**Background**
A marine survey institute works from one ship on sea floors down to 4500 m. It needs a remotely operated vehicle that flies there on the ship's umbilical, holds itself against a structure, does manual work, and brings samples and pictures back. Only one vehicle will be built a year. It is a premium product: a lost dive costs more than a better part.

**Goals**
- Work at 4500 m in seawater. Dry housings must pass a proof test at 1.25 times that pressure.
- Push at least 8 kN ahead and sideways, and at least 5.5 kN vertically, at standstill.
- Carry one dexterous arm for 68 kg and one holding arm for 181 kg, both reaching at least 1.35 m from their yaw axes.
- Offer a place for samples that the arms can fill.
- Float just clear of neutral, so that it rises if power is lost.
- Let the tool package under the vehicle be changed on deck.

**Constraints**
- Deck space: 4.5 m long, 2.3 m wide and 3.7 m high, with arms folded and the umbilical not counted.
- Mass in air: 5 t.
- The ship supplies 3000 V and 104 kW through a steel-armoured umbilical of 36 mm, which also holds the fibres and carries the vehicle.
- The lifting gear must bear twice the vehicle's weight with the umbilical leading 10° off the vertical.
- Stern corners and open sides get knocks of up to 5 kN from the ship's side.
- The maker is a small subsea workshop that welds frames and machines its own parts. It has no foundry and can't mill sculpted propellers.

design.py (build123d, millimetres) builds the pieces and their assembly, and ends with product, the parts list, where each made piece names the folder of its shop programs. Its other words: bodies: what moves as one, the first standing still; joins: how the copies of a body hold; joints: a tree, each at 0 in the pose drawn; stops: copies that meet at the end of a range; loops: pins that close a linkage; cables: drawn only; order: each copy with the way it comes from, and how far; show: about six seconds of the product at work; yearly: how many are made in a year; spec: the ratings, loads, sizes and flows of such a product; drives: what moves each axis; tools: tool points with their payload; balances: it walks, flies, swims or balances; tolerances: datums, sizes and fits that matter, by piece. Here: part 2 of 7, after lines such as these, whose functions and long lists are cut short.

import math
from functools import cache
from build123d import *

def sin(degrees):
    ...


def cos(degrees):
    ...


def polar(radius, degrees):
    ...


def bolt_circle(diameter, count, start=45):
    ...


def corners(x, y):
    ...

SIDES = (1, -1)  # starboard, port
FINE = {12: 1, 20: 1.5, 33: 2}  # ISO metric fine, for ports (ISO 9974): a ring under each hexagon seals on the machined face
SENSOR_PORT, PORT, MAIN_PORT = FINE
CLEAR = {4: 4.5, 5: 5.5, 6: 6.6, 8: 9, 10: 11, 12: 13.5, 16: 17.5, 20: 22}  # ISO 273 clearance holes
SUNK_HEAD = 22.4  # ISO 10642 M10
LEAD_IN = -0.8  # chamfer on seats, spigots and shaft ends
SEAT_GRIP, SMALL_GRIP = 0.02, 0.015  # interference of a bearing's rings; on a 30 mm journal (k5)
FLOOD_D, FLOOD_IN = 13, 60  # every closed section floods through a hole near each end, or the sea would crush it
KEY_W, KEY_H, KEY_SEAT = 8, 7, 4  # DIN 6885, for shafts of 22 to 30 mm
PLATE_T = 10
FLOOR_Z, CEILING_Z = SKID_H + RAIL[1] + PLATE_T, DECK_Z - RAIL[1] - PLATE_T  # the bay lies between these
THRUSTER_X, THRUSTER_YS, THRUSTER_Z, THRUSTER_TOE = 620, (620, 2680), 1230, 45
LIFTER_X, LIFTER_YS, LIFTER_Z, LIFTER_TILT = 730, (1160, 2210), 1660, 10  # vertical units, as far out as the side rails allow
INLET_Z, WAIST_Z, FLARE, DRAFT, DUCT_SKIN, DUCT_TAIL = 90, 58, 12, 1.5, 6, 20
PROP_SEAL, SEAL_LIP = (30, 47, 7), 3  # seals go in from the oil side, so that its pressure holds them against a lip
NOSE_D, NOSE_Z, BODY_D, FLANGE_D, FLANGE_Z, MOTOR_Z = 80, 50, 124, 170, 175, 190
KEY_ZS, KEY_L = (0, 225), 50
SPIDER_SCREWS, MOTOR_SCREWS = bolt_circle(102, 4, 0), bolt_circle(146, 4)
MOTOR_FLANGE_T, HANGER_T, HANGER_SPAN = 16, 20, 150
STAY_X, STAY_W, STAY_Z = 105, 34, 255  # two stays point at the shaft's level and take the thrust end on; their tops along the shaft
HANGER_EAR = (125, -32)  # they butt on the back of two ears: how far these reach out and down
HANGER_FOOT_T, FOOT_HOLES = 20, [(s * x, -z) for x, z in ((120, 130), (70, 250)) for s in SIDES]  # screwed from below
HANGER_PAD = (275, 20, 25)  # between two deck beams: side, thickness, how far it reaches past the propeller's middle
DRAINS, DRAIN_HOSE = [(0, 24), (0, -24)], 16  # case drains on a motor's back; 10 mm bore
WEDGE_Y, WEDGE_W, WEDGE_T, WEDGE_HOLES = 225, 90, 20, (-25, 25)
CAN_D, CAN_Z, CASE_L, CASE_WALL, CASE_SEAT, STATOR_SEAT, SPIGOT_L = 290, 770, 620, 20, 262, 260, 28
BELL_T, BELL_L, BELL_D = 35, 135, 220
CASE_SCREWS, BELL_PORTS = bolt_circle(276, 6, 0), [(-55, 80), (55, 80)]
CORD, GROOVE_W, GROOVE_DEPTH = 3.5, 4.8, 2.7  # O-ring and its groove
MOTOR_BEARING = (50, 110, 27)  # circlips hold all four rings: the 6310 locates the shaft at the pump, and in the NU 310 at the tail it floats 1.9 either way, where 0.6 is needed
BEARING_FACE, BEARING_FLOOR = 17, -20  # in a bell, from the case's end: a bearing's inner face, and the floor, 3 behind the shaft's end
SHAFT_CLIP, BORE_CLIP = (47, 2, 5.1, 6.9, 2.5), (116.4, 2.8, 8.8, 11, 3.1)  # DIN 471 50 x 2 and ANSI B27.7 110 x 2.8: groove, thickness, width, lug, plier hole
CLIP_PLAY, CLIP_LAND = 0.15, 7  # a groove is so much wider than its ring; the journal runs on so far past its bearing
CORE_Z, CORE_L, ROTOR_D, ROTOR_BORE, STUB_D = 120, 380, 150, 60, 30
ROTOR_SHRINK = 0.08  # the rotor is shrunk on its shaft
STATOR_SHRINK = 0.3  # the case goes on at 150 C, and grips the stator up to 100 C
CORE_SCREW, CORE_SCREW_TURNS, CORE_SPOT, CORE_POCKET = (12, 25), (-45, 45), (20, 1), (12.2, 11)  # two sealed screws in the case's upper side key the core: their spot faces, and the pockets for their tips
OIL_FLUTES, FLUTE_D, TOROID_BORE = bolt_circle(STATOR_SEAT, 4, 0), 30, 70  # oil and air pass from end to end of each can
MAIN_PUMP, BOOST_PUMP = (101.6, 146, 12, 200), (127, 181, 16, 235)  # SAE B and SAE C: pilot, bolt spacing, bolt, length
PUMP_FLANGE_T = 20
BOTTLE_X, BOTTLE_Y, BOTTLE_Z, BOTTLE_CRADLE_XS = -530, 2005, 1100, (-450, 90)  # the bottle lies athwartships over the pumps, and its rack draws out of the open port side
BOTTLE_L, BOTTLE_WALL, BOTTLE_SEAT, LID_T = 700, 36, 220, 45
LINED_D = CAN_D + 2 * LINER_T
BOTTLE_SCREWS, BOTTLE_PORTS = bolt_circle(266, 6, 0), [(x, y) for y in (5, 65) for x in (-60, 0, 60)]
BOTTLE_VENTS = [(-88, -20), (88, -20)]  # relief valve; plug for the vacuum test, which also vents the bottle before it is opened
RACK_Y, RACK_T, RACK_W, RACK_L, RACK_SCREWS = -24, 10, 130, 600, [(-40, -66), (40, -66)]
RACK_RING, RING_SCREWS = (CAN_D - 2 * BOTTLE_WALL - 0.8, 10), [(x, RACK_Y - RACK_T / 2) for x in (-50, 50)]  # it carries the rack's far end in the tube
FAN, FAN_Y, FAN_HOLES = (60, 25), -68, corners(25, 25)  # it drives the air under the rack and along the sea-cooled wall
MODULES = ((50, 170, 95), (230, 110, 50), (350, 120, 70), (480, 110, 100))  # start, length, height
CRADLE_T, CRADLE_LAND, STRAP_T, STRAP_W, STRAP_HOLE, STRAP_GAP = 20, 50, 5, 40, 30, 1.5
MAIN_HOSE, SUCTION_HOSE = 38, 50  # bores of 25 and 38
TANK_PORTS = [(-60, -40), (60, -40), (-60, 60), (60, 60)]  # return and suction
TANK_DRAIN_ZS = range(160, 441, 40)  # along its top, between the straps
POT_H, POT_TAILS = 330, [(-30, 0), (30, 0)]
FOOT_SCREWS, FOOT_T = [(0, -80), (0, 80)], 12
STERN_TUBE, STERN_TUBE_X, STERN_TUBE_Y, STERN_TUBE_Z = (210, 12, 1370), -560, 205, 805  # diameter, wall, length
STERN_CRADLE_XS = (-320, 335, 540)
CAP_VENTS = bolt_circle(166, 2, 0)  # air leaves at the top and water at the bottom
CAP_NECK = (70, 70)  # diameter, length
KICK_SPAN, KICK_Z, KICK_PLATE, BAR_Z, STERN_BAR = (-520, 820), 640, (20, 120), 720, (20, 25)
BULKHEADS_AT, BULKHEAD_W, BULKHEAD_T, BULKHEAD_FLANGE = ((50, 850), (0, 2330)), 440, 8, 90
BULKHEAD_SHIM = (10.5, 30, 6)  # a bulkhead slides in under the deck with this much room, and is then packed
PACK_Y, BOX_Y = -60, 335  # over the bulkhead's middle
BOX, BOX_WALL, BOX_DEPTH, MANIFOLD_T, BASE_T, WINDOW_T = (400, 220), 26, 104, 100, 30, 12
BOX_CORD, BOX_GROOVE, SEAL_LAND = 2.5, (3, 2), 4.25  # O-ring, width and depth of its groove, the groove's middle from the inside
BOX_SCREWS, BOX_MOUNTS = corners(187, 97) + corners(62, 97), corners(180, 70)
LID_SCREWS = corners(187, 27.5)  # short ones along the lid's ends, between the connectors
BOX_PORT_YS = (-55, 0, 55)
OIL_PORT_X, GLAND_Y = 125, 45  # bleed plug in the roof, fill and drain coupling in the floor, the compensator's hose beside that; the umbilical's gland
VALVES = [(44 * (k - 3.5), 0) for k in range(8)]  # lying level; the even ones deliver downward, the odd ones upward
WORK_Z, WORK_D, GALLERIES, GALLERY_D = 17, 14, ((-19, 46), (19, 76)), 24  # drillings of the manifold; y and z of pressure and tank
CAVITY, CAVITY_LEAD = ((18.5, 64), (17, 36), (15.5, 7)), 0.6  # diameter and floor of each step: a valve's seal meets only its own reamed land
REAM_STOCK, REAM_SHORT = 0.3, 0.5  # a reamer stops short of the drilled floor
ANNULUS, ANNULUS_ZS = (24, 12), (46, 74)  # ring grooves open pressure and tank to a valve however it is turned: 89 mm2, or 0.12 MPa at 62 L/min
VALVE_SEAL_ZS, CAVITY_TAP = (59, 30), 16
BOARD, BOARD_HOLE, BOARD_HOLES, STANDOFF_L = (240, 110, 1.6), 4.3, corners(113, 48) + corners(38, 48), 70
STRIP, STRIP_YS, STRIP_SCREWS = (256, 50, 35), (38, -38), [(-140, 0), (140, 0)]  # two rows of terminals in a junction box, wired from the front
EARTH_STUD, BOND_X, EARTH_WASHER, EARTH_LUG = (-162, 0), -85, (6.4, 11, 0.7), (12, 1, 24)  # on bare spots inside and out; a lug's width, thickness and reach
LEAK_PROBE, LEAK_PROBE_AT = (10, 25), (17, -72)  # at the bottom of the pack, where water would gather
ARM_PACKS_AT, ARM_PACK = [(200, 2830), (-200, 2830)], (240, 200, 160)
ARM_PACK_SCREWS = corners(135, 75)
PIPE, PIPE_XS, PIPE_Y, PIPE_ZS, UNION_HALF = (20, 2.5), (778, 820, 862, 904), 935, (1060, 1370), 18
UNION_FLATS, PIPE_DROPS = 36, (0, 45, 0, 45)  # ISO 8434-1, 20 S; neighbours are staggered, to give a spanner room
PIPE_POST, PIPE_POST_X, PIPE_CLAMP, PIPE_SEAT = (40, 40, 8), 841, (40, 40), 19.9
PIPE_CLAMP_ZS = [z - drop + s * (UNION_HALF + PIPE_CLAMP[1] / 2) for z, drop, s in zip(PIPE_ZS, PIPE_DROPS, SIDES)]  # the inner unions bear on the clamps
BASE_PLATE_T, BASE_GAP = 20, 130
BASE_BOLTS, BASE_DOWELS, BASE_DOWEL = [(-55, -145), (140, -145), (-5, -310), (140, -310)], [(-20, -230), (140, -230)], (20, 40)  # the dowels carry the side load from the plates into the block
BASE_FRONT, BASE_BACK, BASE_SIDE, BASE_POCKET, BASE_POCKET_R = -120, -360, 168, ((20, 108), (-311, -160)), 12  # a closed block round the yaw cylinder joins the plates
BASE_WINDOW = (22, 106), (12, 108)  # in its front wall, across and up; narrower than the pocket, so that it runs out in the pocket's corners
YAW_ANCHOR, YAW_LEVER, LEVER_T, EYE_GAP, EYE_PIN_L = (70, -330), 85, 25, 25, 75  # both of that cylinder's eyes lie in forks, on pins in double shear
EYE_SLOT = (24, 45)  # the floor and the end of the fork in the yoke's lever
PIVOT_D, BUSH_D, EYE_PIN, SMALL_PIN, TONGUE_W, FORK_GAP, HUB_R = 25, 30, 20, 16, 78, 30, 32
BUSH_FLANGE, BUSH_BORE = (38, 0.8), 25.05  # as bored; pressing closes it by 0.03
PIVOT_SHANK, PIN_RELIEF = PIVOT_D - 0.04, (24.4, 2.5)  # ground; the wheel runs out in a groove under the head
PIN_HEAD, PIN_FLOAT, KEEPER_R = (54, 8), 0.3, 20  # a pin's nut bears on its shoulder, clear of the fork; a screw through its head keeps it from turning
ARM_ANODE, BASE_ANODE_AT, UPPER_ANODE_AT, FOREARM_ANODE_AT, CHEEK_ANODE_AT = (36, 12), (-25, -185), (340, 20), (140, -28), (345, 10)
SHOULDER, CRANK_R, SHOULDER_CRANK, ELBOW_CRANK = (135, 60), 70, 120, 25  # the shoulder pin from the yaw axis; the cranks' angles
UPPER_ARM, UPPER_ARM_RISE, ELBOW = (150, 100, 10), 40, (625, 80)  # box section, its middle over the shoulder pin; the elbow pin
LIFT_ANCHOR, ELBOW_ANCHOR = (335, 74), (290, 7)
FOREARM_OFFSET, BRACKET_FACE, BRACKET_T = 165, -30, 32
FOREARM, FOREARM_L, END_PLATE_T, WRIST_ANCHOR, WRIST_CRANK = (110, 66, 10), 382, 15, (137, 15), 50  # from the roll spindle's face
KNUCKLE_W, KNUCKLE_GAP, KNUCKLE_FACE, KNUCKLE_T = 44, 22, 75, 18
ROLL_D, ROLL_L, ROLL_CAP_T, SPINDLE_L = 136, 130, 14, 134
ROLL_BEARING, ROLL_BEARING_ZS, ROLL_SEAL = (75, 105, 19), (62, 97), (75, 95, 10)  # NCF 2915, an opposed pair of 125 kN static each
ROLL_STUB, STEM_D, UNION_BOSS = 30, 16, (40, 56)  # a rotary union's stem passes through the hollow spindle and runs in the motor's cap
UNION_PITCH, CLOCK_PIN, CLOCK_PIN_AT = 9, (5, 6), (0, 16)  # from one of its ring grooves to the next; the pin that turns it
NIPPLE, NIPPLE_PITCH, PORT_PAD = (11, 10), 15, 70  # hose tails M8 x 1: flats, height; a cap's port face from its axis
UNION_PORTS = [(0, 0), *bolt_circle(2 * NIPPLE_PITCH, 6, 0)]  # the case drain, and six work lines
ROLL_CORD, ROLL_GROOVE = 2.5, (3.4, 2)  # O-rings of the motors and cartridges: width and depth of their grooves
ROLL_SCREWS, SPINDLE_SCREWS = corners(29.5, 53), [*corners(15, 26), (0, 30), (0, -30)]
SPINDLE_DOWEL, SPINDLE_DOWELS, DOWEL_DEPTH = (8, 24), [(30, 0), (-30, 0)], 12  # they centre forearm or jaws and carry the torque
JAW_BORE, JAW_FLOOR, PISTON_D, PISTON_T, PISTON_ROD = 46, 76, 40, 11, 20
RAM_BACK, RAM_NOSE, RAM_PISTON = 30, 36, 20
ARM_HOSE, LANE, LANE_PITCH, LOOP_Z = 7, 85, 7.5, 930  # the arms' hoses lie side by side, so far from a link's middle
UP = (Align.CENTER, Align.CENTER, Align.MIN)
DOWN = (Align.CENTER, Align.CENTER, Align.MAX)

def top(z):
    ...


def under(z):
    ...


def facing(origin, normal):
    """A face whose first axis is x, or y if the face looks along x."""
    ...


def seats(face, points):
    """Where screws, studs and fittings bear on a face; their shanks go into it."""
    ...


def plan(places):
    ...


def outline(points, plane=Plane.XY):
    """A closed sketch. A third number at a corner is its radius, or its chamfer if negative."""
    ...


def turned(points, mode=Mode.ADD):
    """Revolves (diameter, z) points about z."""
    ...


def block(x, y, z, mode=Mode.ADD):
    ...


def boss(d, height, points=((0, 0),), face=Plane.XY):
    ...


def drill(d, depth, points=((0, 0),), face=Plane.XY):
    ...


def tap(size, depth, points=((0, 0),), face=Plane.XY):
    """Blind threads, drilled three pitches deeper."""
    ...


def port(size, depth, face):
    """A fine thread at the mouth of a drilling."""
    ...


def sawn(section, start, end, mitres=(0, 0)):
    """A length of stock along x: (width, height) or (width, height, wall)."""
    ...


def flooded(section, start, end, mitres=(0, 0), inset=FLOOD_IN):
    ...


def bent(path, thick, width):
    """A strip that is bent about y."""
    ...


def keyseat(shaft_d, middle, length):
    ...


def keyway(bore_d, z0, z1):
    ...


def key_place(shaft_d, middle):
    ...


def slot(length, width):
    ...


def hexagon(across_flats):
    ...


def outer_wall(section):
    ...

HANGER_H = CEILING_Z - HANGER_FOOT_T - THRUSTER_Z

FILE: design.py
HANGER_TOP = facing((0, HANGER_H, 0), (0, 1, 0))


def make_thruster_hanger():
    reach, low = HANGER_EAR
    with BuildPart() as hanger:
        for s in SIDES:
            extrude(outline([(s * 50, low), (s * reach, low, 8), (s * reach, HANGER_H / 2), (s * (HANGER_SPAN + 20), HANGER_H - 45), (s * (HANGER_SPAN + 20), HANGER_H), (s * (HANGER_SPAN - 20), HANGER_H),
                             (s * (HANGER_SPAN - 20), HANGER_H - 55), (s * 50, 55)]), HANGER_T)
        boss(FLANGE_D + 6, HANGER_T)
        drill(BODY_D + 0.5, HANGER_T, face=top(HANGER_T))
        drill(10, HANGER_T, MOTOR_SCREWS, top(HANGER_T))
    return hanger.part


def make_thruster_stay():
    """x along the thruster's shaft, y up. Its middle line meets the hanger's at the level of the shaft."""
    lean = (STAY_Z - FLANGE_Z + HANGER_T / 2) / HANGER_H
    half, toe = STAY_W / 2 * math.hypot(1, lean), HANGER_EAR[1] + 14
    with BuildPart() as stay:
        extrude(outline([(FLANGE_Z, toe), (FLANGE_Z + 6, toe), (STAY_Z + half, HANGER_H), (STAY_Z - half, HANGER_H), (FLANGE_Z, (HANGER_T / 2 + half) / lean)]), HANGER_T)
    return stay.part


def make_hanger_foot():
    """It joins the hanger's legs and the stays; y runs against the thruster's z."""
    half, heel, back = HANGER_SPAN + 32, STAY_X + 22, STAY_Z + 30
    with BuildPart() as plate:
        extrude(outline([(-half, -110, 15), (half, -110, 15), (half, -190, 15), (heel, -back, 15), (-heel, -back, 15), (-half, -190, 15)]), HANGER_FOOT_T)
        drill(CLEAR[10], HANGER_FOOT_T, FOOT_HOLES, top(HANGER_FOOT_T))
    return plate.part


PAD_TURN = Rot(0, 0, -90 - THRUSTER_TOE)  # a pad lies square to the frame


def make_hanger_pad():
    side, thick, past = HANGER_PAD
    with BuildPart() as pad:
        extrude(outline([(x + side / 2 - past, y + side / 2 - past, 10) for x, y in corners(side / 2, side / 2)]), thick)
        drill(10, thick, plan([PAD_TURN.inverse() * Pos(*p) for p in FOOT_HOLES]), top(thick))
    return pad.part


def make_thruster_ring():
    """The nut plate of a vertical unit's motor screws."""
    with BuildPart() as ring:
        boss(FLANGE_D + 6, HANGER_T)
        drill(BODY_D + 0.5, HANGER_T, face=top(HANGER_T))
        drill(10, HANGER_T, MOTOR_SCREWS, top(HANGER_T))
    return ring.part


WEDGE_H = LIFTER_Z + INLET_Z * cos(LIFTER_TILT) - CEILING_Z - PLATE_T


def make_thruster_wedge():
    rise = math.tan(math.radians(LIFTER_TILT)) * WEDGE_W / 2
    with BuildPart() as wedge:
        extrude(outline([(-WEDGE_W / 2, 0), (WEDGE_W / 2, 0), (WEDGE_W / 2, WEDGE_H + rise), (-WEDGE_W / 2, WEDGE_H - rise)]), WEDGE_T)
        tap(8, 22, [(x, 0) for x in WEDGE_HOLES], Plane((0, WEDGE_H, WEDGE_T / 2), x_dir=(cos(LIFTER_TILT), sin(LIFTER_TILT), 0), z_dir=(-sin(LIFTER_TILT), cos(LIFTER_TILT), 0)))
    return wedge.part


# ---------------------------------------------------------------- power units and cans


def spigot(seat):
    """The outline of a lid's spigot with its O-ring groove, from the lid's face inward."""
    d, groove = seat - 0.1, seat - 2 * GROOVE_DEPTH
    return [(d, 0), (d, 10), (groove, 10), (groove, 10 + GROOVE_W), (d, 10 + GROOVE_W), (d, SPIGOT_L, -1.5)]


def can_tube(length, wall, seat, screw, screws_at, core_seat=None):
    """With a core's seat it is bored down to the shoulder that the core stops on."""
    bore, depth = CAN_D - 2 * wall, SPIGOT_L + 2
    middle = [(core_seat, length - depth, LEAD_IN), (core_seat, CORE_Z), (bore, CORE_Z)] if core_seat else [(bore, length - depth)]
    with BuildPart() as tube:
        turned([(CAN_D, 0), (CAN_D, length), (seat, length, LEAD_IN), (seat, length - depth), *middle, (bore, depth), (seat, depth), (seat, 0, LEAD_IN)])
        for face in (under(0), top(length)):
            tap(screw, 2.5 * screw, screws_at, face)
    return tube.part


def core_screws(d, z):
    """Where the keying screws meet a diameter."""
    return [Rot(0, 0, turn) * facing((0, d / 2, z), (0, 1, 0)).location for turn in CORE_SCREW_TURNS]


CORE_SCREW_Z = CORE_Z + CORE_L / 2
CORE_SEATS = core_screws(CAN_D - 2 * CORE_SPOT[1], CORE_SCREW_Z)


def make_motor_case():
    with BuildPart() as case:
        add(can_tube(CASE_L, CASE_WALL, CASE_SEAT, 6, CASE_SCREWS, STATOR_SEAT))
        for place in core_screws(CAN_D, CORE_SCREW_Z):
            drill(*CORE_SPOT, face=place)
            drill(CORE_SCREW[0], CASE_WALL, face=place)
    return case.part


BEARING_BACK = BEARING_FACE - MOTOR_BEARING[2]


def bearing_pocket():
    seat, groove, past = MOTOR_BEARING[1] - SEAT_GRIP, BORE_CLIP[0], BEARING_FACE + BORE_CLIP[1] + CLIP_PLAY
    return [(seat, SPIGOT_L, LEAD_IN), (seat, past), (groove, past), (groove, BEARING_FACE), (seat, BEARING_FACE), (seat, BEARING_BACK), (MOTOR_BEARING[1] - 16, BEARING_BACK), (MOTOR_BEARING[1] - 16, BEARING_FLOOR)]


def make_tail_bell():
    with BuildPart() as bell:
        turned([(0, -BELL_T), (CAN_D, -BELL_T, -3), (CAN_D, 0), *spigot(CASE_SEAT), *bearing_pocket(), (0, BEARING_FLOOR)])
        drill(CLEAR[6], BELL_T, CASE_SCREWS, top(0))
        drill(PORT - FINE[PORT], BELL_T + SPIGOT_L, BELL_PORTS, top(SPIGOT_L))
        drill(PORT, 22, [(x, -y) for x, y in BELL_PORTS], under(-BELL_T))
    return bell.part


def drive_bell(pump):
    pilot, spacing, bolt, _ = pump
    with BuildPart() as bell:
        turned([(pilot, -BELL_L, LEAD_IN), (BELL_D, -BELL_L, -2), (BELL_D, -BELL_T, 5), (CAN_D, -BELL_T, -3), (CAN_D, 0), *spigot(CASE_SEAT), *bearing_pocket(), (70, BEARING_FLOOR), (70, -30), (pilot, -30)])
        drill(CLEAR[6], BELL_T, CASE_SCREWS, top(0))
        tap(bolt, 2.5 * bolt, bolt_circle(spacing, 2, 0), under(-BELL_L))
    return bell.part


def make_main_bell():
    return drive_bell(MAIN_PUMP)


def make_boost_bell():
    return drive_bell(BOOST_PUMP)


STUB_Z, STUB_KEY_Z, COUPLING_L = CASE_L - BEARING_BACK + CLIP_LAND, CASE_L + 48, 110


def make_rotor_shaft():
    journal, seat, groove = MOTOR_BEARING[0] + SEAT_GRIP, ROTOR_BORE + ROTOR_SHRINK, SHAFT_CLIP[0]
    past = BEARING_BACK - SHAFT_CLIP[1] - CLIP_PLAY
    tail = [(journal, BEARING_BACK - CLIP_LAND, LEAD_IN), (journal, past), (groove, past), (groove, BEARING_BACK), (journal, BEARING_BACK), (journal, BEARING_FACE)]
    head = [(d, CASE_L - z, *edge) for d, z, *edge in tail[::-1]]
    with BuildPart() as shaft:
        turned([(0, tail[0][1]), *tail, (ROTOR_BORE, BEARING_FACE), (ROTOR_BORE, CORE_Z - 12), (68, CORE_Z - 12), (68, CORE_Z), (seat, CORE_Z), (seat, CASE_L - BEARING_FACE, LEAD_IN),
                *head, (STUB_D + 0.04, STUB_Z), (STUB_D + 0.04, CASE_L + 78, LEAD_IN), (0, CASE_L + 78)])
        keyseat(STUB_D, STUB_KEY_Z, KEY_L)
    return shaft.part


def core_pockets():
    for place in core_screws(STATOR_SEAT + 2, CORE_SCREW_Z - CORE_Z):
        drill(CORE_POCKET[0], CORE_POCKET[1] + 1, face=place)


def make_motor_stator():
    bore, outside = ROTOR_D + 2, STATOR_SEAT + STATOR_SHRINK
    with BuildPart() as stator:
        turned([(bore, 0), (bore + 10, 0), (bore + 10, -65, 15), (outside - 20, -65, 15), (outside - 20, 0), (outside, 0), (outside, CORE_L), (outside - 20, CORE_L), (outside - 20, CORE_L + 65, 15), (bore + 10, CORE_L + 65, 15), (bore + 10, CORE_L), (bore, CORE_L)])
        drill(FLUTE_D / 2, CORE_L, OIL_FLUTES, top(CORE_L))
        core_pockets()
    return stator.part


def make_coupling():
    with BuildPart() as sleeve:
        turned([(STUB_D, 0), (64, 0, -2), (64, COUPLING_L, -2), (STUB_D, COUPLING_L)])
        keyway(STUB_D, 0, COUPLING_L)
    return sleeve.part


PUMP_PORTS = [(-27, 0), (31, 0)]  # suction and pressure, on the back


def pump_ports(pump):
    return seats(top(pump[3] + 25), PUMP_PORTS)


PUMP_DRAIN = facing((0, 75, 40), (0, 1, 0))


def pump_case(pump):
    pilot, spacing, bolt, length = pump
    with BuildPart() as case:
        extrude(slot(spacing + 36, pilot + 16), PUMP_FLANGE_T)
        boss(pilot - 0.05, 7, face=under(0))
        extrude(outline([(x, y, 30) for x, y in corners(spacing / 2 - 16, 75)], top(PUMP_FLANGE_T)), length - PUMP_FLANGE_T)
        block((-30, 30), (75, 115), (60, length - 10))  # pressure regulator
        boss(DRAIN_HOSE + 2, 20, face=PUMP_DRAIN)
        for hose, spot in zip((SUCTION_HOSE, MAIN_HOSE), PUMP_PORTS):
            boss(hose + 4, 25, [spot], top(length))
        drill(STUB_D + 0.1, 50, face=top(43))
        drill(91, 110, face=top(150))
        drill(CLEAR[bolt], PUMP_FLANGE_T, bolt_circle(spacing, 2, 0), top(PUMP_FLANGE_T))
    return case.part


def make_pump_rotor():
    with BuildPart() as rotor:
        turned([(0, -54), (STUB_D, -54, LEAD_IN), (STUB_D, 41), (90, 41), (90, 149), (0, 149)])
        extrude(key_place(STUB_D, -30) * slot(40, KEY_W), KEY_H)
    return rotor.part


TRANSFORMER_L, WINDING_L = 280, 40


def make_transformer():
    """The toroid's window and four flutes in its rim join both ends of the can to the compensator."""
    rim, end = STATOR_SEAT - 0.2, TRANSFORMER_L + WINDING_L
    with BuildPart() as core:
        turned([(TOROID_BORE, -WINDING_L, 10), (220, -WINDING_L, 25), (220, 0), (rim, 0), (rim, TRANSFORMER_L), (220, TRANSFORMER_L), (220, end, 25), (TOROID_BORE, end, 10)])
        drill(FLUTE_D, TRANSFORMER_L, OIL_FLUTES, top(TRANSFORMER_L))
        core_pockets()
    return core.part


def make_electronics_tube():
    return can_tube(BOTTLE_L, BOTTLE_WALL, BOTTLE_SEAT, 8, BOTTLE_SCREWS)


def bottle_lid():
    turned([(0, -LID_T), (CAN_D, -LID_T, -4), (CAN_D, 0), *spigot(BOTTLE_SEAT), (0, SPIGOT_L)])
    drill(CLEAR[8], LID_T, BOTTLE_SCREWS, top(0))


def make_blind_lid():
    with BuildPart() as lid:
        bottle_lid()
    return lid.part


def make_connector_lid():
    with BuildPart() as lid:
        bottle_lid()
        for size, depth, spots in ((PORT, 22, BOTTLE_PORTS), (SENSOR_PORT, 16, BOTTLE_VENTS)):
            drill(size - FINE[size], LID_T + SPIGOT_L, spots, top(SPIGOT_L))
            drill(size, depth, [(x, -y) for x, y in spots], under(-LID_T))
        tap(8, 18, RACK_SCREWS, top(SPIGOT_L))
    return lid.part


RACK_PATH = [(RACK_L, -RACK_T / 2), (RACK_T / 2, -RACK_T / 2, 15), (RACK_T / 2, -60)]
MODULE_SCREWS = [(start + length * f, 0) for start, length, _ in MODULES for f in (0.2, 0.8)]


def make_rack():
    with BuildPart() as rack:
        bent(RACK_PATH, RACK_T, RACK_W)
        drill(CLEAR[6], RACK_T, MODULE_SCREWS)
        drill(CLEAR[8], RACK_T, [(x, y - RACK_Y) for x, y in RACK_SCREWS], facing((RACK_T, 0, 0), (1, 0, 0)))
        tap(5, 14, [(x, y - RACK_Y) for x, y in RING_SCREWS], facing((RACK_L, 0, 0), (1, 0, 0)))
    return rack.part


def make_rack_ring():
    d, thick = RACK_RING
    with BuildPart() as ring:
        boss(d, thick)
        extrude(outline([(-85, 0, 12), (85, 0, 12), (55, 75, 25), (-55, 75, 25)]), thick, mode=Mode.SUBTRACT)
        drill(FAN[0] - 4, thick, [(0, FAN_Y)], top(thick))
        drill(4, thick, [(x, y + FAN_Y) for x, y in FAN_HOLES], top(thick))
        drill(CLEAR[5], thick, RING_SCREWS, top(thick))
    return ring.part


def make_fan():
    size, thick = FAN
    with BuildPart() as fan:
        extrude(outline([(x, y, 4) for x, y in corners(size / 2, size / 2)]), thick)
        drill(size - 3, thick, face=top(thick))
        boss(size / 2, thick)
        with PolarLocations(0, 2, angular_range=180):
            Box(size - 1, 3, 3, align=UP)
        drill(CLEAR[4], thick, FAN_HOLES, top(thick))
    return fan.part


def module(k):
    start, length, height = MODULES[k]
    with BuildPart() as unit:
        extrude(outline([(start + length / 2 + x, y, 6) for x, y in corners(length / 2, 65)]), height)
        drill(6, 12, MODULE_SCREWS[2 * k:2 * k + 2], under(0))
    return unit.part


def make_reservoir():
    with BuildPart() as tank:
        turned([(0, 0), (CAN_D, 0, 30), (CAN_D, 600, 30), (0, 600)])
        boss(MAIN_HOSE + 4, 25, TANK_PORTS[:2], under(0))
        boss(SUCTION_HOSE + 4, 25, TANK_PORTS[2:], under(0))
        for z in TANK_DRAIN_ZS:
            boss(DRAIN_HOSE + 2, 22, face=facing((0, CAN_D / 2 - 2, z), (0, 1, 0)))
        turned([(0, 20), (CAN_D - 24, 20), (CAN_D - 24, 580), (0, 580)], Mode.SUBTRACT)
        boss(30, 600)  # guide rod of the spring-loaded diaphragm
    return tank.part


def cradle(d, height):
    half, land = d / 2 + CRADLE_LAND, height - d / 4 - STRAP_GAP
    extrude(outline([(-half, 0), (half, 0), (half, land), (-half, land)]), CRADLE_T)
    drill(d, CRADLE_T, [(0, height)], top(CRADLE_T))
    tap(8, 18, [(s * (d / 2 + STRAP_HOLE), 0) for s in SIDES], facing((0, land, CRADLE_T / 2), (0, 1, 0)))


def make_can_cradle():
    with BuildPart() as saddle:
        cradle(CAN_D, CAN_Z - FLOOR_Z)
    return saddle.part


def make_bottle_cradle():
    height = BOTTLE_Z - FLOOR_Z
    with BuildPart() as saddle:
        cradle(LINED_D, height)
        extrude(outline([(x, height / 2 - 70 + y, 40) for x, y in corners(CAN_D / 2 - 20, 125)]), CRADLE_T, mode=Mode.SUBTRACT)
    return saddle.part


def make_stern_cradle():
    with BuildPart() as saddle:
        cradle(STERN_TUBE[0], STERN_TUBE_Z - FLOOR_Z)
        tap(10, 22, [(z - FLOOR_Z, 0) for z in (KICK_Z, BAR_Z)], facing((-STERN_TUBE[0] / 2 - CRADLE_LAND, 0, CRADLE_T / 2), (-1, 0, 0)))
    return saddle.part


def strap_path(d):
    r, foot, reach = (d + STRAP_T) / 2, STRAP_T / 2 - d / 4, d / 2 + CRADLE_LAND
    return [(-reach, foot), (-r, foot, 6), (-r, r, d / 2), (r, r, d / 2), (r, foot, 6), (reach, foot)]


def strap_screws(d):
    return seats(top(STRAP_T - d / 4), [(s * (d / 2 + STRAP_HOLE), 0) for s in SIDES])


def strap(d):
    with BuildPart() as band:
        bent(strap_path(d), STRAP_T, STRAP_W)
        drill(CLEAR[8], STRAP_T, plan(strap_screws(d)), top(STRAP_T - d / 4))
    return band.part


def make_can_strap():
    return strap(CAN_D)


def make_bottle_strap():
    return strap(LINED_D)


def make_stern_strap():
    return strap(STERN_TUBE[0])


def make_stern_tube():
    d, wall, length = STERN_TUBE
    with BuildPart() as tube:
        turned([(d, 0), (d, length), (d - 2 * wall, length), (d - 2 * wall, 0)])
    return tube.part


def make_stern_cap():
    """The tube floods through its caps."""
    (d, wall, _), (neck, reach) = STERN_TUBE, CAP_NECK
    with BuildPart() as cap:
        turned([(24, -40 - reach), (neck, -40 - reach, -4), (neck, -40, 8), (d - 50, -40), (d, -22), (d, 0), (d - 2 * wall - 0.3, 0), (d - 2 * wall - 0.3, 35, -2), (24, 35)])
        drill(FLOOD_D, 75, CAP_VENTS, top(35))
    return cap.part


def stern_strip(section):
    with BuildPart() as strip:
        sawn(section, *KICK_SPAN)
        sink(section, STERN_CRADLE_XS)
    return strip.part


def sink(section, xs):
    with Locations(outer_wall(section)), Locations(*[(x, 0) for x in xs]):
        CounterSinkHole(CLEAR[10] / 2, SUNK_HEAD / 2, section[0], 90)


def make_kick_plate():
    return stern_strip(KICK_PLATE)


def make_stern_bar():
    return stern_strip(STERN_BAR)


def foot():
    extrude(Rot(0, 0, 90) * slot(190, 70), FOOT_T)
    drill(CLEAR[8], FOOT_T, FOOT_SCREWS, top(FOOT_T))


def make_filter():
    with BuildPart() as bowl:
        turned([(0, 0), (110, 0), (110, 350, 8), (100, 360), (100, 390), (0, 390)])
        extrude(top(390) * hexagon(115), 80)
        for s in SIDES:
            boss(MAIN_HOSE + 4, 25, face=facing((0, s * 57, 430), (0, s, 0)))
        foot()
    return bowl.part


def make_filter_indicator():
    with BuildPart() as cap:
        turned([(0, 0), (70, 0), (70, 80, 12), (0, 80)])
    return cap.part


def make_compensator():
    """A tail that isn't used is capped."""
    with BuildPart() as pot:
        turned([(0, 0), (130, 0), (130, 40), (120, 40), (120, POT_H - 40), (130, POT_H - 40), (130, POT_H, 10), (0, POT_H)])
        boss(16, 30, POT_TAILS, top(POT_H))
        foot()
    return pot.part


# ---------------------------------------------------------------- valve packs and junction boxes


BAY_H = CEILING_Z - FLOOR_Z
BULKHEAD_HALF = (BAY_H - BULKHEAD_SHIM[2]) / 2
BULKHEAD_PATH = [(BULKHEAD_HALF - BULKHEAD_T / 2, -BULKHEAD_FLANGE), (BULKHEAD_HALF - BULKHEAD_T / 2, -BULKHEAD_T / 2, 12), (BULKHEAD_T / 2 - BULKHEAD_HALF, -BULKHEAD_T / 2, 12), (BULKHEAD_T / 2 - BULKHEAD_HALF, -BULKHEAD_FLANGE)]
FLANGE_SCREWS = [p for s in SIDES for p in seats(Plane((s * (BULKHEAD_HALF - BULKHEAD_T), 0, -65), x_dir=(0, 1, 0), z_dir=(-s, 0, 0)), [(-150, 0), (150, 0)])]


def make_bulkhead():
    with BuildPart() as panel:
        bent(BULKHEAD_PATH, BULKHEAD_T, BULKHEAD_W)
        drill(CLEAR[10], BULKHEAD_T, [(y + middle, x) for middle in (PACK_Y, BOX_Y) for x, y in BOX_MOUNTS])
        for place in FLANGE_SCREWS:
            drill(CLEAR[10], BULKHEAD_T, face=place)
        for x, length in ((-305, 190), (140, 140)):
            extrude(outline([(x + u, v, 30) for u, v in corners(length / 2, 165)]), -BULKHEAD_T, mode=Mode.SUBTRACT)
    return panel.part


def box_outline(inset=0):
    return outline([(x, y, 14) for x, y in corners(BOX[0] / 2 - inset, BOX[1] / 2 - inset)])


WORK_PORTS = [facing((x, -s * BOX[1] / 2, WORK_Z), (0, -s, 0)).location for (x, _), s in zip(VALVES, SIDES * 4)]
GALLERY_PORTS = [facing((s * BOX[0] / 2, y, z), (s, 0, 0)).location for y, z in GALLERIES for s in SIDES]
CASE_PORTS = [facing((s * BOX[0] / 2, y, BOX_DEPTH / 2), (s, 0, 0)).location for s in SIDES for y in BOX_PORT_YS]
TERMINATION_PORTS = [*CASE_PORTS[:4], facing((-BOX[0] / 2, GLAND_Y, BOX_DEPTH / 2), (-1, 0, 0)).location]  # three 3000 V outlets at one end; fibres and the umbilical at the other
OIL_PORTS = [facing((x, s * BOX[1] / 2, BOX_DEPTH / 2), (0, s, 0)).location for x, s in ((OIL_PORT_X, 1), (OIL_PORT_X, -1), (0, -1))]
EARTH_FACES = [facing((BOND_X, -BOX[1] / 2, z), (0, -1, 0)) for z in (BASE_T / 2, BOX_DEPTH / 4)]  # outside a box's base and its wall
ROW_SCREWS = [(x, y) for y in STRIP_YS for x, _ in STRIP_SCREWS]


def make_manifold():
    with BuildPart() as manifold:
        extrude(box_outline(), MANIFOLD_T)
        drill(CAVITY[0][0], MANIFOLD_T - CAVITY[0][1], VALVES, top(MANIFOLD_T))
        for (_, mouth), (land, floor) in zip(CAVITY, CAVITY[1:]):
            drill(land - REAM_STOCK, mouth - floor, VALVES, top(mouth))
            drill(land, mouth - floor - REAM_SHORT, VALVES, top(mouth))
            with Locations(top(mouth)), Locations(*VALVES):
                Cone(land / 2, land / 2 + CAVITY_LEAD, CAVITY_LEAD * cos(30) / sin(30), align=DOWN, mode=Mode.SUBTRACT)
        drill(PORT, CAVITY_TAP, VALVES, top(MANIFOLD_T))
        for z in ANNULUS_ZS:
            drill(*ANNULUS, VALVES, top(z + ANNULUS[1] / 2))
        for place in WORK_PORTS:
            drill(WORK_D, BOX[1] / 2, face=place)
            port(PORT, 16, place)
        for place in GALLERY_PORTS:
            drill(GALLERY_D, BOX[0] / 2, face=place)
            port(MAIN_PORT, 21, place)
        tap(8, 18, BOX_SCREWS, top(MANIFOLD_T))
        tap(4, 10, [*BOARD_HOLES, LEAK_PROBE_AT], top(MANIFOLD_T))
        tap(10, 22, BOX_MOUNTS, under(0))
    return manifold.part


def make_box_base():
    with BuildPart() as base:
        extrude(box_outline(), BASE_T)
        tap(8, 18, BOX_SCREWS, top(BASE_T))
        tap(6, 14, [*ROW_SCREWS, EARTH_STUD], top(BASE_T))
        tap(6, 14, face=EARTH_FACES[0])
        tap(10, 20, BOX_MOUNTS, under(0))
    return base.part


SEAL_PATH = (BOX[0] - 2 * (BOX_WALL - SEAL_LAND), BOX[1] - 2 * (BOX_WALL - SEAL_LAND), 14 + SEAL_LAND)  # length, width, corner radius


def box_wall(ports):
    with BuildPart() as wall:
        extrude(box_outline(), BOX_DEPTH)
        extrude(box_outline(BOX_WALL), BOX_DEPTH, mode=Mode.SUBTRACT)
        drill(CLEAR[8], BOX_DEPTH, BOX_SCREWS, top(BOX_DEPTH))
        (length, width, radius), (wide, deep) = SEAL_PATH, BOX_GROOVE
        with BuildSketch(under(0), top(BOX_DEPTH)):
            RectangleRounded(length + wide, width + wide, radius + wide / 2)
            RectangleRounded(length - wide, width - wide, radius - wide / 2, mode=Mode.SUBTRACT)
        extrude(amount=-deep, mode=Mode.SUBTRACT)
        for size, place in ports + [(PORT, p) for p in OIL_PORTS]:
            drill(size, BOX_WALL, face=place)
        tap(8, 20, LID_SCREWS, top(BOX_DEPTH))
        tap(6, 14, face=EARTH_FACES[1])
    return wall.part


def make_box_wall():
    return box_wall([(PORT, place) for place in CASE_PORTS])


def make_termination_wall():
    return box_wall([(PORT, place) for place in TERMINATION_PORTS[:-1]] + [(MAIN_PORT, TERMINATION_PORTS[-1])])


def make_box_o_ring():
    with BuildSketch() as middle:
        RectangleRounded(*SEAL_PATH)
    path = middle.wire()
    with BuildPart() as ring:
        with BuildSketch(Plane(path @ 0, z_dir=path % 0)):
            Circle(BOX_CORD / 2)
        sweep(path=path)
    return ring.part


def make_box_window():
    with BuildPart() as window:
        extrude(box_outline(), WINDOW_T)
        drill(CLEAR[8], WINDOW_T, BOX_SCREWS + LID_SCREWS, top(WINDOW_T))
    return window.part


def make_valve():
    """Its two seals part the tank groove, the pressure groove and the work port under its nose."""
    _, (upper, second), (lower, _) = CAVITY
    nose = VALVE_SEAL_ZS[1] - 4 - MANIFOLD_T
    with BuildPart() as valve:
        turned([(0, nose), (lower - 0.4, nose, -1), (lower - 0.4, second + 2 - MANIFOLD_T), (upper - 0.4, second + 4 - MANIFOLD_T), (upper - 0.4, -13), (PORT, -13), (PORT, 0), (0, 0)])
        for land, z in zip((upper, lower), VALVE_SEAL_ZS):
            boss(land, 3, face=top(z - 1.5 - MANIFOLD_T))
        extrude(hexagon(27), 8)
        turned([(0, 8), (36, 8, -1), (36, 52, -2), (0, 52)])
    return valve.part


def make_valve_board():
    with BuildPart() as board:
        extrude(outline(corners(BOARD[0] / 2, BOARD[1] / 2)), BOARD[2])
        drill(BOARD_HOLE, BOARD[2], BOARD_HOLES, top(BOARD[2]))
    return board.part


def make_standoff():
    with BuildPart() as standoff:
        extrude(hexagon(7), STANDOFF_L)
        boss(4, 8, face=under(0))
        drill(4, 12, face=top(STANDOFF_L))
    return standoff.part

def make_leak_probe():
    with BuildPart() as sensor:
        extrude(hexagon(LEAK_PROBE[0]), LEAK_PROBE[1])
        boss(4, 8, face=under(0))
    return sensor.part


def terminal_row(ways, body_h):
    """A unit in a junction box: a mounting bar, a potted body, and its ways."""
    length, width, height = STRIP
    with BuildPart() as strip:
        block((-155, 155), (-18, 18), (0, 6))
        block((-length / 2, length / 2), (-width / 2, width / 2), (0, body_h))
        with GridLocations(length / ways, 0, ways, 1):
            Box(length / ways - 4, width - 4, height, align=UP)
        drill(CLEAR[6], 6, STRIP_SCREWS, top(6))
    return strip.part


ARM_PACK_PORTS = [(x, y) for x in (-90, -30, 30, 90) for y in (-69, -23, 23, 69)]
ARM_PACK_FEEDS = [(x, 0) for x in (-80, -27, 27, 80)]  # pressure, 24 V and data, return, pressure


def make_arm_valve_pack():
    w, length, height = ARM_PACK
    with BuildPart() as pack:
        extrude(outline([(x, y, 12) for x, y in corners(w / 2 + 30, length / 2)]), FOOT_T)
        extrude(outline([(x, y, 12) for x, y in corners(w / 2, length / 2)]), height)
        boss(14, 20, ARM_PACK_PORTS, top(height))
        boss(24, 20, face=top(height))
        boss(24, 25, ARM_PACK_FEEDS, facing((0, -length / 2, height / 2), (0, -1, 0)))
        drill(CLEAR[8], FOOT_T, ARM_PACK_SCREWS, top(FOOT_T))
    return pack.part


def make_pipe():
    with BuildPart() as pipe:
        turned([(PIPE[0], 0), (PIPE[0], PIPE_ZS[1] - PIPE_ZS[0]), (PIPE[0] - 2 * PIPE[1], PIPE_ZS[1] - PIPE_ZS[0]), (PIPE[0] - 2 * PIPE[1], 0)])
    return pipe.part


def make_pipe_union():
    with BuildPart() as union:
        extrude(hexagon(UNION_FLATS), UNION_HALF, both=True)
        drill(PIPE[0], UNION_HALF)
        drill(12, UNION_HALF, face=top(UNION_HALF))
    return union.part


def make_pipe_post():
    with BuildPart() as post:
        flooded(PIPE_POST, 0, BAY_H)
        drill(8, PIPE_POST[2], [(z - FLOOR_Z, 0) for z in PIPE_CLAMP_ZS], outer_wall(PIPE_POST))
    return post.part


def make_pipe_clamp():
    with BuildPart() as clamp:
        sawn(PIPE_CLAMP, PIPE_XS[0] - PIPE_POST_X - 16, PIPE_XS[-1] - PIPE_POST_X + 16)
        drill(PIPE_SEAT, PIPE_CLAMP[1], [(x - PIPE_POST_X, 0) for x in PIPE_XS], top(PIPE_CLAMP[1] / 2))
        drill(CLEAR[8], PIPE_CLAMP[0], face=outer_wall(PIPE_CLAMP))
    return clamp.part


# ---------------------------------------------------------------- arms


def ram_barrel(ram):
    bore, rod, closed, stroke, pin, back, _ = ram
    axis = facing((RAM_BACK - 8, 0, 0), (1, 0, 0))
    with BuildPart() as barrel:
        boss(bore + 9, closed - RAM_NOSE - RAM_BACK + 8, face=axis)
        chamfer(barrel.edges().filter_by(GeomType.CIRCLE), 5)
        Cylinder(pin * 0.85, back)
        block((0, RAM_BACK), (-9, 9), (-10, 10))
        drill(pin + 0.1, back, face=top(back / 2))
        drill(bore, stroke + RAM_PISTON, face=axis.offset(8 + stroke + RAM_PISTON))
        drill(rod + 0.1, closed - RAM_BACK - 8, face=axis.offset(closed - RAM_BACK + 8))
    return barrel.part


def ram_rod(ram):
    bore, rod, closed, _, pin, _, eye = ram
    axis = facing((RAM_BACK - closed, 0, 0), (1, 0, 0))
    with BuildPart() as piston:
        boss(bore - 0.1, RAM_PISTON, face=axis)
        boss(rod, closed - RAM_BACK - 8, face=axis)
        Cylinder(pin * 0.85, eye + 0.2)
        drill(pin + 0.1, eye + 0.2, face=top(eye / 2 + 0.1))
    return piston.part


def make_eye_screw():
    """ISO 7379."""
    with BuildPart() as screw:
        turned([(0, -22), (16, -22), (16, 0), (EYE_PIN, 0), (EYE_PIN, 25), (30, 25), (30, 39, -1), (0, 39)])
        extrude(top(39) * hexagon(10), -7, mode=Mode.SUBTRACT)
    return screw.part


BASE_REAR = [(-25, BASE_BACK, 30), (BASE_SIDE, BASE_BACK, 30)]
EYE_Z = BASE_PLATE_T + 1 + LEVER_T + EYE_GAP / 2  # the yaw cylinder's axis


def make_arm_base_plate():
    with BuildPart() as plate:
        extrude(outline([(-20, 75, 36), (-85, -140, 30), *BASE_REAR, (BASE_SIDE, BASE_FRONT, 30)]), BASE_PLATE_T)
        drill(PIVOT_D, BASE_PLATE_T, face=top(BASE_PLATE_T))
        drill(CLEAR[16], BASE_PLATE_T, BASE_BOLTS, top(BASE_PLATE_T))
        drill(BASE_DOWEL[0], BASE_PLATE_T, BASE_DOWELS, top(BASE_PLATE_T))
        drill(90, BASE_PLATE_T, [(65, -240)], top(BASE_PLATE_T))
        drill(6, BASE_PLATE_T, [(0, -KEEPER_R), BASE_ANODE_AT], top(BASE_PLATE_T))
    return plate.part


def make_arm_base_block():
    """The yaw cylinder goes in through its front wall, and is pinned in a slot of its back wall."""
    ((left, right), (back, front)), r = BASE_POCKET, BASE_POCKET_R
    (near, far), (sill, lintel) = BASE_WINDOW
    eye, pin_top = EYE_Z - BASE_PLATE_T, 1 + EYE_PIN_L
    with BuildPart() as base:
        extrude(outline([(-88, BASE_FRONT, 20), *BASE_REAR, (BASE_SIDE, BASE_FRONT, 30)]), BASE_GAP)
        extrude(outline([(left, back, r), (right, back, r), (right, front, r), (left, front, r)]), BASE_GAP, mode=Mode.SUBTRACT)
        extrude(outline([(near, sill, r), (far, sill, r), (far, lintel, r), (near, lintel, r)], Plane.XZ.offset(-BASE_FRONT)), BASE_FRONT - front + r, mode=Mode.SUBTRACT)
        extrude(Plane.XZ.offset(-BASE_BACK).location * Pos(YAW_ANCHOR[0], eye) * slot(62, EYE_GAP), BASE_BACK - back - r, mode=Mode.SUBTRACT)
        drill(EYE_PIN, BASE_GAP, [YAW_ANCHOR], top(BASE_GAP))
        drill(EYE_PIN + 2, BASE_GAP - pin_top, [YAW_ANCHOR], top(BASE_GAP))
        with Locations((*YAW_ANCHOR, pin_top)):
            Cone(EYE_PIN / 2, EYE_PIN / 2 + 1, 0.6, align=DOWN, mode=Mode.SUBTRACT)  # the drill's point leads the pin in
        drill(CLEAR[16], BASE_GAP, BASE_BOLTS, top(BASE_GAP))
        drill(BASE_DOWEL[0], BASE_GAP, BASE_DOWELS, top(BASE_GAP))
    return base.part


def pivot_pin(grip):
    (head, thick), (neck, relief), d, shoulder = PIN_HEAD, PIN_RELIEF, PIVOT_SHANK, -grip - PIN_FLOAT
    with BuildPart() as pin:
        turned([(0, thick), (head, thick, -1), (head, 0), (neck, 0), (neck, -relief), (d, -relief), (d, shoulder, -0.5), (16, shoulder), (16, shoulder - 5), (20, shoulder - 5), (20, shoulder - 27, -1.5), (0, shoulder - 27)])
        drill(CLEAR[6], thick, [(KEEPER_R, 0)], top(thick))
    return pin.part


def make_yaw_pin():
    return pivot_pin(BASE_GAP + 2 * BASE_PLATE_T)


def make_link_pin():
    return pivot_pin(UPPER_ARM[1])


def make_wrist_pin():
    return pivot_pin(FOREARM[1])


LUG_T, WRIST_LUG_T = (TONGUE_W - FORK_GAP) / 2, (KNUCKLE_W - KNUCKLE_GAP) / 2
LIFT_CRANK = tuple(a + b for a, b in zip(SHOULDER, polar(CRANK_R, SHOULDER_CRANK)))


def bush(length):
    """Its flange takes the side load, and the link's wall keeps it in."""
    with BuildPart() as sleeve:
        turned([(BUSH_BORE, -BUSH_FLANGE[1]), (BUSH_FLANGE[0], -BUSH_FLANGE[1]), (BUSH_FLANGE[0], 0), (BUSH_D + 0.04, 0), (BUSH_D + 0.04, length, -0.5), (BUSH_BORE, length)])
    return sleeve.part


def make_link_bush():
    return bush(LUG_T)


def make_wrist_bush():
    return bush(WRIST_LUG_T)


def make_arm_anode():
    with BuildPart() as anode:
        boss(6, 8, face=under(0))
        turned([(0, 0), (ARM_ANODE[0], 0), (ARM_ANODE[0] - 6, ARM_ANODE[1], 3), (0, ARM_ANODE[1])])
    return anode.part


def make_yoke():
    """It turns between the base's plates; z is up and y forward."""
    low, high, half = BASE_PLATE_T + 1, BASE_PLATE_T + BASE_GAP - 1, TONGUE_W / 2
    nose, side = SHOULDER[0] + HUB_R, facing((half, 0, 0), (1, 0, 0))
    with BuildPart() as yoke:
        extrude(outline([(-HUB_R, -HUB_R, HUB_R - 1), (HUB_R, -HUB_R, HUB_R - 1), (HUB_R, 25, 20), (half, 50, 20), (half, nose), (-half, nose), (-half, 50, 20), (-HUB_R, 25, 20)], top(low)), high - low)
        extrude(outline([(-HUB_R, low), (nose, low, 30), (nose, SHOULDER[1] + 15, 30), (LIFT_CRANK[0] + 15, high, 20), (-HUB_R, high)], side), -TONGUE_W, mode=Mode.INTERSECT)
        extrude(outline([(0, -HUB_R), (YAW_LEVER + 20, -20, 18), (YAW_LEVER + 20, 20, 18), (half, 30, 12), (half, 60), (0, 60)], top(low)), EYE_PIN_L)
        extrude(outline([(-60, EYE_Z - EYE_GAP / 2), (EYE_SLOT[1], EYE_Z - EYE_GAP / 2, 11), (EYE_SLOT[1], EYE_Z + EYE_GAP / 2, 11), (-60, EYE_Z + EYE_GAP / 2)], Plane.YZ.offset(EYE_SLOT[0])), YAW_LEVER, mode=Mode.SUBTRACT)
        extrude(outline([(-FORK_GAP / 2, 68, 11), (FORK_GAP / 2, 68, 11), (FORK_GAP / 2, nose), (-FORK_GAP / 2, nose)]), high, mode=Mode.SUBTRACT)
        drill(BUSH_D, high, face=top(high))
        drill(EYE_PIN, EYE_PIN_L, [(YAW_LEVER, 0)], top(low + EYE_PIN_L))
        drill(BUSH_D, TONGUE_W, [SHOULDER], side)
        drill(EYE_PIN, TONGUE_W, [LIFT_CRANK], side)
    return yoke.part


def box_link(section, middle, side_view):
    """A box extrusion along x, with its ends cut to a side view."""
    h, w, wall = section
    extrude(outline(side_view), w / 2, both=True)
    block((-100, 800), (middle - h / 2 + wall, middle + h / 2 - wall), (wall - w / 2, w / 2 - wall), Mode.SUBTRACT)


def notch(section, y, x_closed, x_open):
    """Takes the upper or lower wall, which lies about y, away from one end."""
    half = section[1] / 2 - section[2]
    extrude(outline([(x_closed, -half, 9), (x_closed, half, 9), (x_open, half), (x_open, -half)], facing((0, y, 0), (0, 1, 0))), section[2], both=True, mode=Mode.SUBTRACT)


def window(points, width):
    extrude(outline([(x, y, 9) for x, y in points]), width / 2, both=True, mode=Mode.SUBTRACT)


def make_upper_arm():
    h, w, wall = UPPER_ARM
    low, high, end = UPPER_ARM_RISE - h / 2, UPPER_ARM_RISE + h / 2, ELBOW[0] + 35
    with BuildPart() as arm:
        box_link(UPPER_ARM, UPPER_ARM_RISE, [(-35, low, 30), (end - 240, low), (end, high - 65, 20), (end, high, 30), (205, high), (-35, low + 65, 20)])
        for y, closed, opened in ((high, 215, -50), (high, end - 100, end + 20), (low, 65, -50), (low, end - 250, end + 20)):
            notch(UPPER_ARM, y - math.copysign(wall / 2, y), closed, opened)
        for points in ([(55, -10), (125, -10), (160, 70), (85, 45)], [(155, -10), (225, -10), (270, 90), (200, 90)]):
            window(points, w)
            window([(ELBOW[0] - x, ELBOW[1] - y) for x, y in points], w)
        drill(PIVOT_D, w, [(0, 0), ELBOW], top(w / 2))
        drill(EYE_PIN, w, [LIFT_ANCHOR, ELBOW_ANCHOR], top(w / 2))
        drill(6, wall, [(KEEPER_R, 0), (ELBOW[0] - KEEPER_R, ELBOW[1]), UPPER_ANODE_AT], top(w / 2))
    return arm.part


def fork(gap, x0, y1, x1=200):
    """The slot for a rod's eye, open to +x and downward."""
    extrude(outline([(-60, -gap / 2), (y1, -gap / 2, 9), (y1, gap / 2, 9), (-60, gap / 2)], facing((x0, 0, 0), (1, 0, 0))), x1 - x0, mode=Mode.SUBTRACT)


def roll_face(x, y):
    """Where a roll unit's z starts on a link."""
    return Plane((x, y, 0), x_dir=(0, 0, -1), z_dir=(1, 0, 0))


def make_elbow_bracket():
    back, crank, under_roll = BRACKET_FACE - BRACKET_T, polar(CRANK_R, ELBOW_CRANK), FOREARM_OFFSET - ROLL_D / 2 - 2
    with BuildPart() as bracket:
        extrude(outline([(-30, -42, 30), (crank[0] + 22, 5, 20), (crank[0] + 22, 52, 20), (20, under_roll - 15, 20), (BRACKET_FACE, under_roll - 15, 9), (BRACKET_FACE, FOREARM_OFFSET + 64, 6), (back, FOREARM_OFFSET + 64, 6), (back, 60, 30)]), TONGUE_W / 2, both=True)
        fork(FORK_GAP, back, 58)
        drill(BUSH_D, TONGUE_W, face=top(TONGUE_W / 2))
        drill(EYE_PIN, TONGUE_W, [crank], top(TONGUE_W / 2))
        drill(CLEAR[8], BRACKET_T, ROLL_SCREWS, roll_face(BRACKET_FACE, FOREARM_OFFSET))
        drill(UNION_BOSS[0] + 1, BRACKET_T, face=roll_face(BRACKET_FACE, FOREARM_OFFSET))
    return bracket.part


def make_roll_housing():
    """It is open to its motor's case, whose drain keeps it full of oil at the reservoir's pressure."""
    seat, shoulder, lip = ROLL_BEARING[1] - SEAT_GRIP, ROLL_BEARING_ZS[1] + ROLL_BEARING[2], ROLL_SEAL[0] + 6
    with BuildPart() as housing:
        turned([(seat, 0, LEAD_IN), (ROLL_D, 0, LEAD_IN), (ROLL_D, ROLL_L - 25), (ROLL_D - 18, ROLL_L, LEAD_IN), (lip, ROLL_L), (lip, ROLL_L - SEAL_LIP), (ROLL_SEAL[1], ROLL_L - SEAL_LIP), (ROLL_SEAL[1], shoulder, LEAD_IN), (seat, shoulder)])
        tap(8, 22, ROLL_SCREWS, under(0))
    return housing.part


ROLL_KEY_Z, ROLL_KEY_L = 35, 40


def make_roll_spindle():
    """It carries no pressure: its pocket takes the forearm's rotary union or a jaw's cylinder, whose stem passes through the stub."""
    seat, (back, front), width, bore = ROLL_BEARING[0] + SEAT_GRIP, ROLL_BEARING_ZS, ROLL_BEARING[2], STEM_D + 0.5
    with BuildPart() as spindle:
        turned([(bore, 10), (ROLL_STUB + 0.02, 10, LEAD_IN), (ROLL_STUB + 0.02, back - 2), (seat, back - 2, LEAD_IN), (seat, back + width), (ROLL_BEARING[0] + 7, back + width), (ROLL_BEARING[0] + 7, front), (seat, front),
                (seat, SPINDLE_L, LEAD_IN), (JAW_BORE, SPINDLE_L, LEAD_IN), (JAW_BORE, JAW_FLOOR), (bore, JAW_FLOOR)])
        drill(CLOCK_PIN[0] + 0.2, CLOCK_PIN[1] + 2, [CLOCK_PIN_AT], top(JAW_FLOOR))
        keyseat(ROLL_STUB, ROLL_KEY_Z, ROLL_KEY_L)
        tap(8, 18, SPINDLE_SCREWS, top(SPINDLE_L))
        drill(SPINDLE_DOWEL[0], DOWEL_DEPTH + 3, SPINDLE_DOWELS, top(SPINDLE_L))
    return spindle.part


MOTOR_RING_Z, CARTRIDGE_RING_Z = 5, SPINDLE_L - 4.5
MOTOR_GROOVE_D, CARTRIDGE_GROOVE_D = ROLL_BEARING[1] - 2 * ROLL_GROOVE[1], JAW_BORE - 2 * ROLL_GROOVE[1]
# Ports on a motor's cap: its own two, those of the union, and the case drain
FOREARM_PORTS, WRIST_PORTS = (seats(facing((s * PORT_PAD, 0, -ROLL_CAP_T / 2), (s, 0, 0)), [(NIPPLE_PITCH * (k - count // 2), 0) for k in range(count)]) for s, count in ((1, 9), (-1, 5)))


def seal_groove(floor_d, z):
    turned([(floor_d, z - ROLL_GROOVE[0] / 2), (floor_d + 6, z - ROLL_GROOVE[0] / 2), (floor_d + 6, z + ROLL_GROOVE[0] / 2), (floor_d, z + ROLL_GROOVE[0] / 2)], Mode.SUBTRACT)


def nipples(places):
    for place in places:
        extrude(place * hexagon(NIPPLE[0]), NIPPLE[1] / 2)
        boss(ARM_HOSE + 1, NIPPLE[1], face=place)


def roll_motor(ports, union_l=0):
    """Its cap is the fixed half of a rotary union, with a plain bore for the grooved stem."""
    spigot_d, half = ROLL_BEARING[1] - 0.05, NIPPLE_PITCH * len(ports) / 2
    with BuildPart() as case:
        turned([(0, -ROLL_CAP_T), (ROLL_D, -ROLL_CAP_T, -1), (ROLL_D, 0), (spigot_d, 0), (spigot_d, ROLL_BEARING_ZS[0], LEAD_IN), (92, ROLL_BEARING_ZS[0]), (92, 58), (36, 58), (36, 55), (80, 55), (80, 9), (0, 9)])
        seal_groove(MOTOR_GROOVE_D, MOTOR_RING_Z)
        block(sorted((ports[0].position.X * 0.6, ports[0].position.X)), (-half, half), (-ROLL_CAP_T, 0))
        nipples(ports)
        if union_l:
            boss(UNION_BOSS[0], union_l, face=under(-ROLL_CAP_T))
        drill(STEM_D + 0.06, ROLL_CAP_T + union_l + 6, face=top(9))
        drill(CLEAR[8], ROLL_CAP_T, ROLL_SCREWS)
    return case.part


def cartridge(ways, union_l=0):
    """What fills a spindle's pocket: a body with its O-ring and clocking pin, on a stem with a sealed ring groove for each way."""
    end = 4 - ROLL_CAP_T - union_l
    turned([(0, end), (STEM_D, end, LEAD_IN), (STEM_D, JAW_FLOOR), (JAW_BORE - 0.05, JAW_FLOOR, LEAD_IN), (JAW_BORE - 0.05, SPINDLE_L), (0, SPINDLE_L)])
    seal_groove(CARTRIDGE_GROOVE_D, CARTRIDGE_RING_Z)
    for k in range(ways):
        seal_groove(STEM_D - 2, 4 - UNION_PITCH * k)
    boss(*CLOCK_PIN, [CLOCK_PIN_AT], top(JAW_FLOOR - CLOCK_PIN[1]))


def make_forearm_union():
    with BuildPart() as union:
        cartridge(len(UNION_PORTS) - 1, UNION_BOSS[1])
        boss(JAW_BORE - 4, END_PLATE_T, face=top(SPINDLE_L))
        nipples(seats(top(SPINDLE_L + END_PLATE_T), UNION_PORTS))
    return union.part
